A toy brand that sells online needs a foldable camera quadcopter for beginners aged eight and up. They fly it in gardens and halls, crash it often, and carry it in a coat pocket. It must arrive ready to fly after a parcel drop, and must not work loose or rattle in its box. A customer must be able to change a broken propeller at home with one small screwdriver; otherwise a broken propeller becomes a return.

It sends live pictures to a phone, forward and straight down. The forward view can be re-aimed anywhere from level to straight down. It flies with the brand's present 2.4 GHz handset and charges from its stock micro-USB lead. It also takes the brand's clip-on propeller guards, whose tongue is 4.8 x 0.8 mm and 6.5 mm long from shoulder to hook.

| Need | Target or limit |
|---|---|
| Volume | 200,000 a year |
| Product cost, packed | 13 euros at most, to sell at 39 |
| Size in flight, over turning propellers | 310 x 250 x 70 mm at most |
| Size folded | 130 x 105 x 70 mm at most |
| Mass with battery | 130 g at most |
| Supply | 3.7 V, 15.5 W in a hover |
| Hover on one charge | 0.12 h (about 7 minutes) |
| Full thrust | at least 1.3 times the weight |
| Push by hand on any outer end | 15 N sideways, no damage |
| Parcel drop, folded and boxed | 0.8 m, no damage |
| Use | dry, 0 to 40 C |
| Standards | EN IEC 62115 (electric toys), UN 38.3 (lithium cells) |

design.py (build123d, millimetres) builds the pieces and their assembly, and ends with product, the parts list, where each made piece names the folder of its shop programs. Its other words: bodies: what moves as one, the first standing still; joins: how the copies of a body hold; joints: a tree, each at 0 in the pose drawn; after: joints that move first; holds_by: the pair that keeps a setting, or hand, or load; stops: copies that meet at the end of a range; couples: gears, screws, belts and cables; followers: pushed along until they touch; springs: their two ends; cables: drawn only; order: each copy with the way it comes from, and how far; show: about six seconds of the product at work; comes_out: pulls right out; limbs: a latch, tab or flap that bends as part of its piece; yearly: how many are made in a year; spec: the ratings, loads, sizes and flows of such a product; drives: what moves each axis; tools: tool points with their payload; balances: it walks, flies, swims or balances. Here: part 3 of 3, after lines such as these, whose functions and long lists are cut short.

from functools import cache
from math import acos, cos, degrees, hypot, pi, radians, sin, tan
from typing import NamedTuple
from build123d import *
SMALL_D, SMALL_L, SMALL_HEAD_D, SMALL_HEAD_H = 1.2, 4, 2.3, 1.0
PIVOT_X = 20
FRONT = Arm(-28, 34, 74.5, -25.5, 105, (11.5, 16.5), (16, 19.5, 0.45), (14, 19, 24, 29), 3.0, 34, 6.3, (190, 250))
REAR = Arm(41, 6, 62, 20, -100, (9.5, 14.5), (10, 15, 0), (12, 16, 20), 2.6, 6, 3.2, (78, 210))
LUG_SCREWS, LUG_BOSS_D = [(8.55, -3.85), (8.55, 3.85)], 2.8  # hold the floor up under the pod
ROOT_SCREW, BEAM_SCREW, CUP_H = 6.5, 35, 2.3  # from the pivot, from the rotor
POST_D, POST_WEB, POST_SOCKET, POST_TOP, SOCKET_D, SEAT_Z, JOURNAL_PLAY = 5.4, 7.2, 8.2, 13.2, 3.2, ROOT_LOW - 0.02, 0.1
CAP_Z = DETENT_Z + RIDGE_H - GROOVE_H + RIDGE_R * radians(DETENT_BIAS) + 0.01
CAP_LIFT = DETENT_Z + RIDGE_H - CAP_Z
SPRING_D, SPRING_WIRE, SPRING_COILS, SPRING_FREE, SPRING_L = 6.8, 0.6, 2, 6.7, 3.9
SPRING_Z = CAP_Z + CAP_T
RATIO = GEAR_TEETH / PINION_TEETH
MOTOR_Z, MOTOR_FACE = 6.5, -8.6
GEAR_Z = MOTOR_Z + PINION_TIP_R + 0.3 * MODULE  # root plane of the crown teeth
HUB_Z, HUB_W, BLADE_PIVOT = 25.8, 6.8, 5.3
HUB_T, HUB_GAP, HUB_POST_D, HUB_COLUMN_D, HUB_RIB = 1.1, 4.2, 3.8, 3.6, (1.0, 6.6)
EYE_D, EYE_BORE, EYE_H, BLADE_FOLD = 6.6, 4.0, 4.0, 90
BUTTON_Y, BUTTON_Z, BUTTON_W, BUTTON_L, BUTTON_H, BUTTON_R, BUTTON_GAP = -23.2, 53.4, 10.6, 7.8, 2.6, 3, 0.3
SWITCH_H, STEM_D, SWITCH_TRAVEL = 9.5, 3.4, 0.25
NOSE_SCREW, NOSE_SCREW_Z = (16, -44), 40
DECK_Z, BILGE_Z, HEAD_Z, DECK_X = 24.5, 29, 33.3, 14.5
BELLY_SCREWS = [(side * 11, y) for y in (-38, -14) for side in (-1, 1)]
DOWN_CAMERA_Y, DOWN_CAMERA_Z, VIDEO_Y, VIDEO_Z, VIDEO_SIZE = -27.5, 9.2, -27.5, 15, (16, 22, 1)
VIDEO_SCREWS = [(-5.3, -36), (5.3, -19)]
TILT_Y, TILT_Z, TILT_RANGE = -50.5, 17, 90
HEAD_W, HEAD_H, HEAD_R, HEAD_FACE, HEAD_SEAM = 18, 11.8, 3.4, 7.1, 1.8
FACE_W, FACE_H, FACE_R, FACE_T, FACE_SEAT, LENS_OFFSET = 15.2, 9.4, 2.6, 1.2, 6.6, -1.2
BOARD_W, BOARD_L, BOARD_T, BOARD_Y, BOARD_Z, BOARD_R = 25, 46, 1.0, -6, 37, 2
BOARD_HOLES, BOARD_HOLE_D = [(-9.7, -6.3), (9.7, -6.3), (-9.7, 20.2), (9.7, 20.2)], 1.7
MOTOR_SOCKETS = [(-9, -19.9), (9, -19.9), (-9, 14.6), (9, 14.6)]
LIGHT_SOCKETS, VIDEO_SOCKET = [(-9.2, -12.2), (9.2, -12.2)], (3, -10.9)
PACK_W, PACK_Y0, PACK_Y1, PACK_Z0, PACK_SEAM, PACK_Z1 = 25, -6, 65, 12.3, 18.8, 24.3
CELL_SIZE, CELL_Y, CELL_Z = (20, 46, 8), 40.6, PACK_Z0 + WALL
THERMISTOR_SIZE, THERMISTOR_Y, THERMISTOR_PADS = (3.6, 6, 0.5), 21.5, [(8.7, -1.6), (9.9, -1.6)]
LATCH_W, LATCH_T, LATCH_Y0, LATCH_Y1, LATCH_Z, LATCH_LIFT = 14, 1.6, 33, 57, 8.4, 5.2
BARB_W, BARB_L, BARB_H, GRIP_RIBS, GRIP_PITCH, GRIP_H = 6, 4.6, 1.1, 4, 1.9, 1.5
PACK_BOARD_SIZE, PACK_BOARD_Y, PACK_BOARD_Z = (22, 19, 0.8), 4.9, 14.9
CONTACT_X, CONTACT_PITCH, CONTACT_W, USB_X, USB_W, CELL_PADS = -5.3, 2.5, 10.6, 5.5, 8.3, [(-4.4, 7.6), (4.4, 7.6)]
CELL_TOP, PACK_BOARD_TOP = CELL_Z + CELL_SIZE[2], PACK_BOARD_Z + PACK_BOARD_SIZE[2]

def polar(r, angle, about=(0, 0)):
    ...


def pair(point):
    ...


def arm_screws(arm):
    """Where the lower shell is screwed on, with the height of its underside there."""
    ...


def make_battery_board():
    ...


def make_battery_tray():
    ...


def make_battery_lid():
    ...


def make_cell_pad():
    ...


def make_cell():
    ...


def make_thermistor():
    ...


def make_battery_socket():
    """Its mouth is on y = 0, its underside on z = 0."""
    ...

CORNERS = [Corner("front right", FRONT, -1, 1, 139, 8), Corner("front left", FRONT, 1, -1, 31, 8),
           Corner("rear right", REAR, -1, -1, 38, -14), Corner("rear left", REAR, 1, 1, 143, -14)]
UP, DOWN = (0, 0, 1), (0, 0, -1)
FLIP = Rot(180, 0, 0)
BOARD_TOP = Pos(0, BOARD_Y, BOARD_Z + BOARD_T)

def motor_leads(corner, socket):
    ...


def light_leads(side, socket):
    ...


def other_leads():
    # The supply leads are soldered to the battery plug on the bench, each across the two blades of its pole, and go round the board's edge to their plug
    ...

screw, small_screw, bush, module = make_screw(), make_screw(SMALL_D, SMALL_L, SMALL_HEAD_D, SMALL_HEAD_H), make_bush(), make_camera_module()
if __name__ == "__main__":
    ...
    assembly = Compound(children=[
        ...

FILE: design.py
        Location() * make_battery_tray(),  # Battery tray-1
        Location() * make_battery_lid(),  # Battery lid-1
        Pos(0, CELL_Y, CELL_Z) * make_cell(),  # Cell-1
        Pos(0, CELL_Y, CELL_TOP) * make_cell_pad(),  # Cell pad-1
        Pos(0, THERMISTOR_Y, CELL_TOP) * make_thermistor(),  # Thermistor-1
        Pos(0, PACK_BOARD_Y, PACK_BOARD_Z) * make_battery_board(),  # Battery board-1
        Pos(CONTACT_X, PACK_Y0, PACK_BOARD_TOP) * make_battery_socket(),  # Battery socket-1
        *[c.frame() * Pos(x, y, z + CUP_H - 1) * FLIP * screw for c in CORNERS for x, y, z in arm_screws(c.arm)],  # Screw
        *[Pos(c.side * PIVOT_X, c.arm.pivot_y, c.arm.base + POST_WEB) * FLIP * screw for c in CORNERS],  # Screw
        *[Pos(x, y, NOSE_SCREW_Z - 1) * FLIP * screw for x, y in pair(NOSE_SCREW)],  # Screw
        *[Pos(x, y, DECK_Z - 1) * FLIP * screw for x, y in BELLY_SCREWS],  # Screw
        *[BOARD_TOP * Pos(at) * screw for at in BOARD_HOLES],  # Screw
        *[Pos(x, y, VIDEO_Z + VIDEO_SIZE[2]) * screw for x, y in VIDEO_SCREWS],  # Screw
        *[c.frame() * Pos(x, y, SMALL_HEAD_H) * FLIP * small_screw for c in CORNERS for x, y in LUG_SCREWS],  # Small screw
        *[c.hub() * Pos(x, y, -HUB_T) * small_screw for c in CORNERS for x, y in pair((BLADE_PIVOT, 0))],  # Small screw
    ])


# ---------------------------------------------------------------- product

def copies(piece, *numbers):
    return [f"{piece}-{n}" for n in numbers]


def put(what, way=None, travel=30):
    step = {"put": [what] if isinstance(what, str) else what}
    return step if way is None else {**step, "from": list(way), "travel": travel}


def moulded(name, material="ABS", finish="#394252 plastic", **more):
    return {name: {"folder": name.lower().replace(" ", "_"), "material": material, "finish": finish, **more}}


def bought(name, what, finish, material, grams):
    return {name: {"bought": what, "finish": finish, "material": material, "grams": grams}}


ARM_SHELLS = ["Front arm B-1", "Front arm A-1", "Rear arm B-1", "Rear arm A-1"]
ARM_FLOORS = copies("Front arm floor", 1, 2) + copies("Rear arm floor", 1, 2)
BLADES = [copies("Blade CCW", 1, 2), copies("Blade CW", 1, 2), copies("Blade CW", 3, 4), copies("Blade CCW", 3, 4)]
# A motor, seen on its shaft, turns the same way as its rotor, seen from above
MOTORS = [("Motor can CCW-1", "Motor rotor CCW-1"), ("Motor can-1", "Motor rotor-1"), ("Motor can-2", "Motor rotor-2"), ("Motor can CCW-2", "Motor rotor CCW-2")]

MOTOR = "coreless brushed motor 720, 7 x 20, knurled 1 mm shaft, 3.7 V, 1.5 A continuous, 2 A peak, 50000 rpm"
MOTOR_CW, MOTOR_CCW = f"{MOTOR}, clockwise, red lead plus on pin 1, blue minus", f"{MOTOR}, anticlockwise, white lead plus on pin 1, black minus"
SWITCH = "tactile switch 6 x 6 x 9.5, 12 V 50 mA"
SOCKETS = ["Video socket-1", "Supply socket-1", *copies("Lead socket", 1, 2, 3, 4), *copies("Light socket", 1, 2)]
PLUGS = [name.replace("socket", "plug") for name in SOCKETS]
bodies, joins, joints, stops, couples, drives, followers, springs, arm_steps = {}, [], [], [], [], [], [], [], []

for n, c in enumerate(CORNERS, 1):
    one = lambda piece: f"{piece}-{n}"
    shell, floor, blades, (stator, armature) = ARM_SHELLS[n - 1], ARM_FLOORS[n - 1], BLADES[n - 1], MOTORS[n - 1]
    bushes, hub_screws = copies("Bush", 2 * n - 1, 2 * n), copies("Small screw", 2 * n + 7, 2 * n + 8)
    floor_screws = copies("Screw", 2 * n - 1, 2 * n) + copies("Small screw", 2 * n - 1, 2 * n)
    arm, rotor, motor, fold, detent = (f"{c.name} {part}" for part in ("arm", "rotor", "motor", "fold", "detent"))
    outward = (*polar(1, c.heading()), 0)
    inward, swing, housing = [-v for v in outward], c.side * c.arm.fold, "Lower body-1" if c.arm is FRONT else "Belly-1"
    bodies[arm] = [shell, floor, one("Motor carrier"), one("Gear cage"), stator, *bushes, *floor_screws]
    bodies[detent] = [one("Pivot cap")]
    bodies[motor] = [armature, one("Pinion")]
    bodies[rotor] = [one("Rotor shaft"), one("Crown gear"), one("Hub"), one("Hub plate"), *hub_screws]
    joins += [[bushes[0], one("Motor carrier"), "press"], [bushes[1], one("Gear cage"), "press"], [stator, one("Motor carrier"), "press"],
              [one("Gear cage"), one("Motor carrier"), "press"], [one("Pinion"), armature, "press"],
              [one("Crown gear"), one("Rotor shaft"), "press"], [one("Hub"), one("Rotor shaft"), "press"]]
    first = {}  # the rear arms fold before the front ones, whose legs then pass behind them
    if c.arm is FRONT:
        first = {**CORNERS[n + 1].stowed(), f"{CORNERS[n + 1].name} fold": c.side * REAR.fold}
    joints += [{"name": fold, "type": "hinge", "on": "body", "moves": arm, "at": c.point(-c.arm.length, 0, 6), "axis": UP, "range": sorted((0, swing)),
                "after": {**first, **c.stowed()}, "holds_by": [one("Pivot cap"), shell], "lifted": True},
               {"name": detent, "type": "slide", "on": "body", "moves": detent, "at": c.point(-c.arm.length, 0, CAP_Z), "axis": UP, "range": [0, round(CAP_LIFT + 0.05, 2)]},
               {"name": rotor, "type": "hinge", "on": arm, "moves": rotor, "at": c.point(0, 0, GEAR_Z), "axis": UP},
               {"name": motor, "type": "hinge", "on": arm, "moves": motor, "at": c.point(MOTOR_FACE, 0, MOTOR_Z), "axis": outward}]
    stops += [{"joint": fold, "at": at, "between": [shell, housing]} for at in (0, swing)]
    for k, (blade, place) in enumerate(zip(blades, c.blades()), 1):  # the blades swing freely, and their spin holds them out
        name = f"{c.name} blade {k}"
        bodies[name] = [blade]
        joints.append({"name": name, "type": "hinge", "on": rotor, "moves": name, "at": tuple(place.position), "axis": UP, "range": [-BLADE_FOLD, BLADE_FOLD], "holds_by": "load"})
        stops += [{"joint": name, "at": at, "between": [blade, one("Hub")]} for at in (-BLADE_FOLD, BLADE_FOLD)]
    couples.append({"follows": motor, "drive": rotor, "ratio": RATIO, "between": [one("Pinion"), one("Crown gear")]})
    # Through 45 : 11 at 88 %. Hover: 7200 rpm, 2.7 mN m, 1.2 A. Full throttle: 8800 rpm, 3.9 mN m, 1.75 A, and 1.7 N of thrust, half as much again as the weight.
    drives.append({"joint": rotor, "by": [stator, armature], "rated": 0.0033, "peak": 0.0045, "speed": 52800, "brake": False})
    followers.append({"joint": detent, "between": [one("Pivot cap"), shell], "toward": -1})
    springs.append({"copy": one("Pivot spring"), "from": [detent, c.point(-c.arm.length, 0, SPRING_Z)], "to": ["body", c.point(-c.arm.length, 0, SPRING_Z + SPRING_L)]})
    arm_steps += [
        {"group": motor, "steps": [put([stator, armature]), put(one("Pinion"), outward, 10)]},
        {"group": f"{c.name} gear", "steps": [put(one("Rotor shaft")), put(one("Crown gear"), DOWN, 15)]},
        {"group": f"{c.name} cage", "steps": [put(one("Gear cage")), put(bushes[1], DOWN, 10)]},
        {"group": f"{c.name} drive", "steps": [put(one("Motor carrier")), put(bushes[0], UP, 12), put(f"@{motor}", inward, 25),
                                               put(f"@{c.name} gear", UP, 15), put(f"@{c.name} cage", UP, 20)]},
        # The hub is pressed on before the floor closes the pod: an anvil backs the shaft through the hole in the carrier
        {"group": arm, "steps": [put(shell), put(f"@{c.name} drive", DOWN), put(one("Hub"), UP, 15), put(floor, DOWN, 12), put(floor_screws, DOWN, 12)]}]

bodies["camera"] = ["Camera front-1", "Camera back-1", "Face plate-1", "Camera module-1", *copies("Friction ring", 1, 2)]
bodies["battery"] = ["Battery tray-1", "Battery lid-1", "Cell-1", "Cell pad-1", "Thermistor-1", "Battery board-1", "Battery socket-1"]
bodies["button"] = ["Switch stem-1", "Power button-1"]
SPIN_UP = {f"{c.name} rotor": c.spin * 1440 for c in CORNERS}
STOWED = {joint: value + SPIN_UP.get(joint, 0) for c in CORNERS for joint, value in c.stowed().items()}

product = {
    "name": "Foldable camera quadcopter",
    "yearly": 200000,
    "pieces": {
        **moulded("Lower body"), **moulded("Top cover"), **moulded("Belly"), **moulded("Nose panel"), **moulded("Power button"),
        # The eye lenses and the face plate are smoked and let light through
        **moulded("Eye lens", "PC", "#4a5262 plastic"), **moulded("Pivot cap", "acetal (POM)", "#e4e4de plastic"),
        **moulded("Camera front"), **moulded("Camera back"), **moulded("Face plate", "PC", "#1c1d22 plastic"),
        **moulded("Front arm A"), **moulded("Front arm B"), **moulded("Rear arm A"), **moulded("Rear arm B"),
        **moulded("Front arm floor"), **moulded("Rear arm floor"),
        **moulded("Motor carrier", "PA6-GF30", "black plastic"), **moulded("Gear cage", "PA6"),
        **moulded("Pinion", "PA6", "white plastic"), **moulded("Crown gear", "acetal (POM)", "black plastic"),
        **moulded("Hub"), **moulded("Hub plate"), **moulded("Blade CCW", "PP", "#474d59 plastic"), **moulded("Blade CW", "PP", "#474d59 plastic"),
        **moulded("Battery tray"), **moulded("Battery lid"),
        "Rotor shaft": {"folder": "rotor_shaft", "material": "stainless steel 304", "finish": "stainless steel"},
        "Pivot spring": {"folder": "pivot_spring", "material": "spring steel", "finish": "steel"},
        "Cell pad": {"folder": "cell_pad", "material": "foam", "finish": "black foam"},
        "Flight board": {"folder": "flight_board", "material": "FR4", "finish": "green plastic"},
        "Battery board": {"folder": "battery_board", "material": "FR4", "finish": "green plastic"},
        **bought("Motor can", MOTOR_CW, "nickel", "steel", 3.25), **bought("Motor rotor", MOTOR_CW, "steel", "steel", 0.15),
        **bought("Motor can CCW", MOTOR_CCW, "nickel", "steel", 3.25), **bought("Motor rotor CCW", MOTOR_CCW, "steel", "steel", 0.15),
        **bought("Bush", "oiled sintered bronze bush ISO 2795 1.5 x 4 x 2", "bronze", "sintered bronze", 0.14),
        **bought("Camera module", "720p camera module with lens and flat cable, 2.8 V 0.15 W", "#2e3032 plastic", "PC", 0.4),
        **bought("Video module", "2.4 GHz Wi-Fi video module for two cameras, 3.7 V 0.9 W", "blue plastic", "FR4", 2.2),
        **bought("Nose light", "3 mm white LED, 3 V 10 mA", "clear", "epoxy", 0.1),
        **bought("Power switch", SWITCH, "black plastic", "PA6", 0.25), **bought("Switch stem", SWITCH, "black plastic", "PA6", 0.06),
        **bought("Lead socket", "PicoBlade header 53047-0210, 2 pins, 2 A with 28 AWG wire", "#efe8d4 plastic", "PA6", 0.06),
        **bought("Lead plug", "PicoBlade plug 51021-0200, 2 pins, 2 A with 28 AWG wire", "white plastic", "PA6", 0.05),
        **bought("Light socket", "JST ZH header B2B-ZR, 2 pins at 1.5 pitch, 1 A", "#efe8d4 plastic", "PA6", 0.08),
        **bought("Light plug", "JST ZH plug ZHR-2, 2 pins at 1.5 pitch, 1 A", "white plastic", "PA6", 0.06),
        **bought("Video socket", "PicoBlade header 53047-0310, 3 pins, 1 A", "#efe8d4 plastic", "PA6", 0.08),
        **bought("Video plug", "PicoBlade plug 51021-0300, 3 pins, 1 A", "white plastic", "PA6", 0.06),
        **bought("Supply socket", "keyed one-cell power connector, socket, two 1 mm bullet contacts, 15 A", "black plastic", "PA6", 0.2),
        **bought("Supply plug", "keyed one-cell power connector, plug, two 1 mm bullet contacts, 15 A", "black plastic", "PA6", 0.2),
        **bought("Battery plug", "blade battery connector, plug, 4 blades of 7 A at 2.5 pitch, two to a pole, 14 A", "black plastic", "PA6", 0.6),
        **bought("Battery socket", "blade battery connector, socket, 4 contacts of 7 A at 2.5 pitch, two to a pole, 14 A", "black plastic", "PA6", 0.55),
        **bought("Thermistor", "NTC film thermistor with leads, 10 k at 25 C", "#c8902a plastic", "epoxy", 0.02),
        **bought("Cell", "lithium polymer pouch cell 802046, 3.7 V 650 mAh 25C", "aluminium", "lithium polymer", 16.2),
        "Friction ring": {"bought": "ORING 3x1"},
        "Screw": {"bought": "TAPPING 1.4x5"},
        "Small screw": {"bought": "TAPPING 1.2x4", "finish": "blackened steel"},
    },
    "bodies": {"body": ["Lower body-1"], **bodies},
    "joins": joins + [
        *[[lens, "Nose panel-1", "glue"] for lens in copies("Eye lens", 1, 2)],
        *[[light, "Nose panel-1", "glue"] for light in copies("Nose light", 1, 2)],
        ["Camera front-1", "Camera back-1", "glue"], ["Face plate-1", "Camera front-1", "glue"], ["Camera module-1", "Camera front-1", "glue"],
        ["Camera module-2", "Belly-1", "glue"], ["Power button-1", "Switch stem-1", "press"],
        *[[part, "Flight board-1", "solder"] for part in ["Power switch-1", *SOCKETS]],
        # The plugs hold by their friction locks and are pulled by hand
        *[[plug, socket, "press"] for plug, socket in zip(PLUGS, SOCKETS)],
        ["Battery lid-1", "Battery tray-1", "glue"], ["Battery socket-1", "Battery board-1", "solder"], ["Cell pad-1", "Cell-1", "glue"], ["Thermistor-1", "Cell-1", "glue"],
    ],
    "joints": joints + [
        {"name": "camera tilt", "type": "hinge", "on": "body", "moves": "camera", "at": [0, TILT_Y, TILT_Z], "axis": [1, 0, 0], "range": [0, TILT_RANGE],
         "holds_by": ["Friction ring-1", "Belly-1"]},
        {"name": "battery", "type": "slide", "on": "body", "moves": "battery", "at": [0, PACK_Y1, PACK_SEAM], "axis": [0, 1, 0], "range": [0, 62],
         "comes_out": True, "after": {"latch": LATCH_LIFT}},
        {"name": "button", "type": "slide", "on": "body", "moves": "button", "at": [0, BUTTON_Y, BOARD_Z + BOARD_T], "axis": DOWN, "range": [0, SWITCH_TRAVEL]},
    ],
    "limbs": [
        {"name": "latch", "of": "Battery tray-1", "box": [[-LATCH_W / 2 - 0.3, LATCH_Y0, LATCH_Z - GRIP_H - 0.3], [LATCH_W / 2 + 0.3, LATCH_Y1 + 0.3, LATCH_Z + LATCH_T + 0.1]],
         "at": [0, LATCH_Y0, LATCH_Z + LATCH_T / 2], "axis": [1, 0, 0], "range": [0, LATCH_LIFT]},
    ],
    "stops": stops + [
        {"joint": "camera tilt", "at": 0, "between": ["Camera front-1", "Lower body-1"]},
        {"joint": "camera tilt", "at": TILT_RANGE, "between": ["Camera front-1", "Belly-1"]},
        {"joint": "battery", "at": 0, "between": ["Battery tray-1", "Belly-1"]},
    ],
    "couples": couples,
    "followers": followers,
    "springs": springs,
    "drives": drives,
    "balances": True,
    "tools": [{"on": "Camera front-1", "at": [LENS_OFFSET, TILT_Y - HEAD_FACE, TILT_Z], "payload_kg": 0}],
    # Rails. VBAT: the cell, 3.7 V, 4.4 A in a hover and 8 A for seconds, through the battery board's 12 A fuse and its protection (which trips from 15 A),
    #   the 14 A blade connector, two 22 AWG wires and the 15 A plug on J8 of the flight board.
    #   VSW: VBAT behind the power switch's latch (Q5), 0.35 A. +3V0: regulator U5, 40 mA, for controller, radio, inertial chip and barometer.
    # Motors: VBAT, 1.9 A each at most, low-side MOSFETs Q1 to Q4, a 28 AWG pair through each arm to sockets J1 to J4. They have no brakes or encoders.
    #   Pin 1 of every socket is plus; the two hands of motor give the two ways of turning.
    #   A blocked motor takes 5.5 A and pulls the cell down three times as far while its switch is on: the controller reads that on R12 and R13 and stops all four within 0.2 s.
    # Nose lights: VSW through 68 ohms each, switched by Q7, on J5 and J6, which are of another series than the motors' sockets.
    # Video module: VSW, ground and a serial line on J7; a flat cable to each camera.
    # Stop: the controller reads the button and lets go of VSW; the gate resistors then hold all four motors off. Pulling the battery isolates everything.
    "cables": [*[cable for c, at in zip(CORNERS, MOTOR_SOCKETS) for cable in motor_leads(c, at)],
               *[cable for side, at in zip((-1, 1), LIGHT_SOCKETS) for cable in light_leads(side, at)], *other_leads()],
    "order": [
        *arm_steps,
        {"group": "camera", "steps": [put("Camera front-1"), put("Camera module-1", (0, 1, 0), 12), put("Camera back-1", (0, 1, 0), 12), put("Face plate-1", (0, -1, 0), 8),
                                      put("Friction ring-1", (-1, 0, 0), 6), put("Friction ring-2", (1, 0, 0), 6)]},
        {"group": "belly", "steps": [put("Belly-1"), put("Camera module-2", UP), put("Video module-1", UP), put(copies("Screw", 23, 24), UP),
                                     put("Battery plug-1", UP), put("@camera", UP)]},
        {"group": "board", "steps": [put("Flight board-1"), put(["Power switch-1", "Switch stem-1"], UP, 10), put(SOCKETS, UP, 10)]},
        {"group": "nose", "steps": [put("Nose panel-1"), put(copies("Eye lens", 1, 2), (0, -1, 0), 10), put(copies("Nose light", 1, 2), (0, 1, 0), 12)]},
        {"group": "battery board", "steps": [put("Battery board-1"), put("Battery socket-1", UP, 10)]},
        {"group": "battery", "steps": [put("Battery tray-1"), put("Cell-1", UP), put("@battery board", UP), put(["Cell pad-1", "Thermistor-1"], UP, 10), put("Battery lid-1", UP)]},
        put("Lower body-1"), put("@belly", DOWN), put(copies("Screw", 15, 16, 17, 18), DOWN),
        put("@board", UP), put(copies("Screw", 19, 20, 21, 22), UP),
        *[put(f"@{c.name} arm", UP, 60) for c in CORNERS], put(copies("Pivot cap", 1, 2, 3, 4), UP, 40), put(copies("Pivot spring", 1, 2, 3, 4), UP, 40),
        put("@nose", UP), put("Power button-1", UP, 15), put(PLUGS, UP, 15),
        put("Top cover-1", UP, 50), put(copies("Screw", *range(9, 15)), DOWN, 45),
        put([blade for blades in BLADES for blade in blades], UP, 15), put(copies("Hub plate", 1, 2, 3, 4), UP, 10), put(copies("Small screw", *range(9, 17)), UP, 10),
        put("@battery", (0, 1, 0), 75),
    ],
    "show": [
        {"move": {"button": SWITCH_TRAVEL}, "seconds": 0.2}, {"move": {"button": 0}, "light": True, "seconds": 0.2},
        {"move": {**SPIN_UP, "camera tilt": 75}, "seconds": 2.6, "steady": True},
        {"move": {**STOWED, "camera tilt": 0}, "seconds": 1},
        {"move": {f"{c.name} fold": c.side * REAR.fold for c in CORNERS if c.arm is REAR}, "seconds": 1},
        {"move": {f"{c.name} fold": c.side * FRONT.fold for c in CORNERS if c.arm is FRONT}, "seconds": 1},
    ],
    "spec": {"grams": 118, "volts": 3.7, "watts": 15.5, "run_hours": 0.12},
}
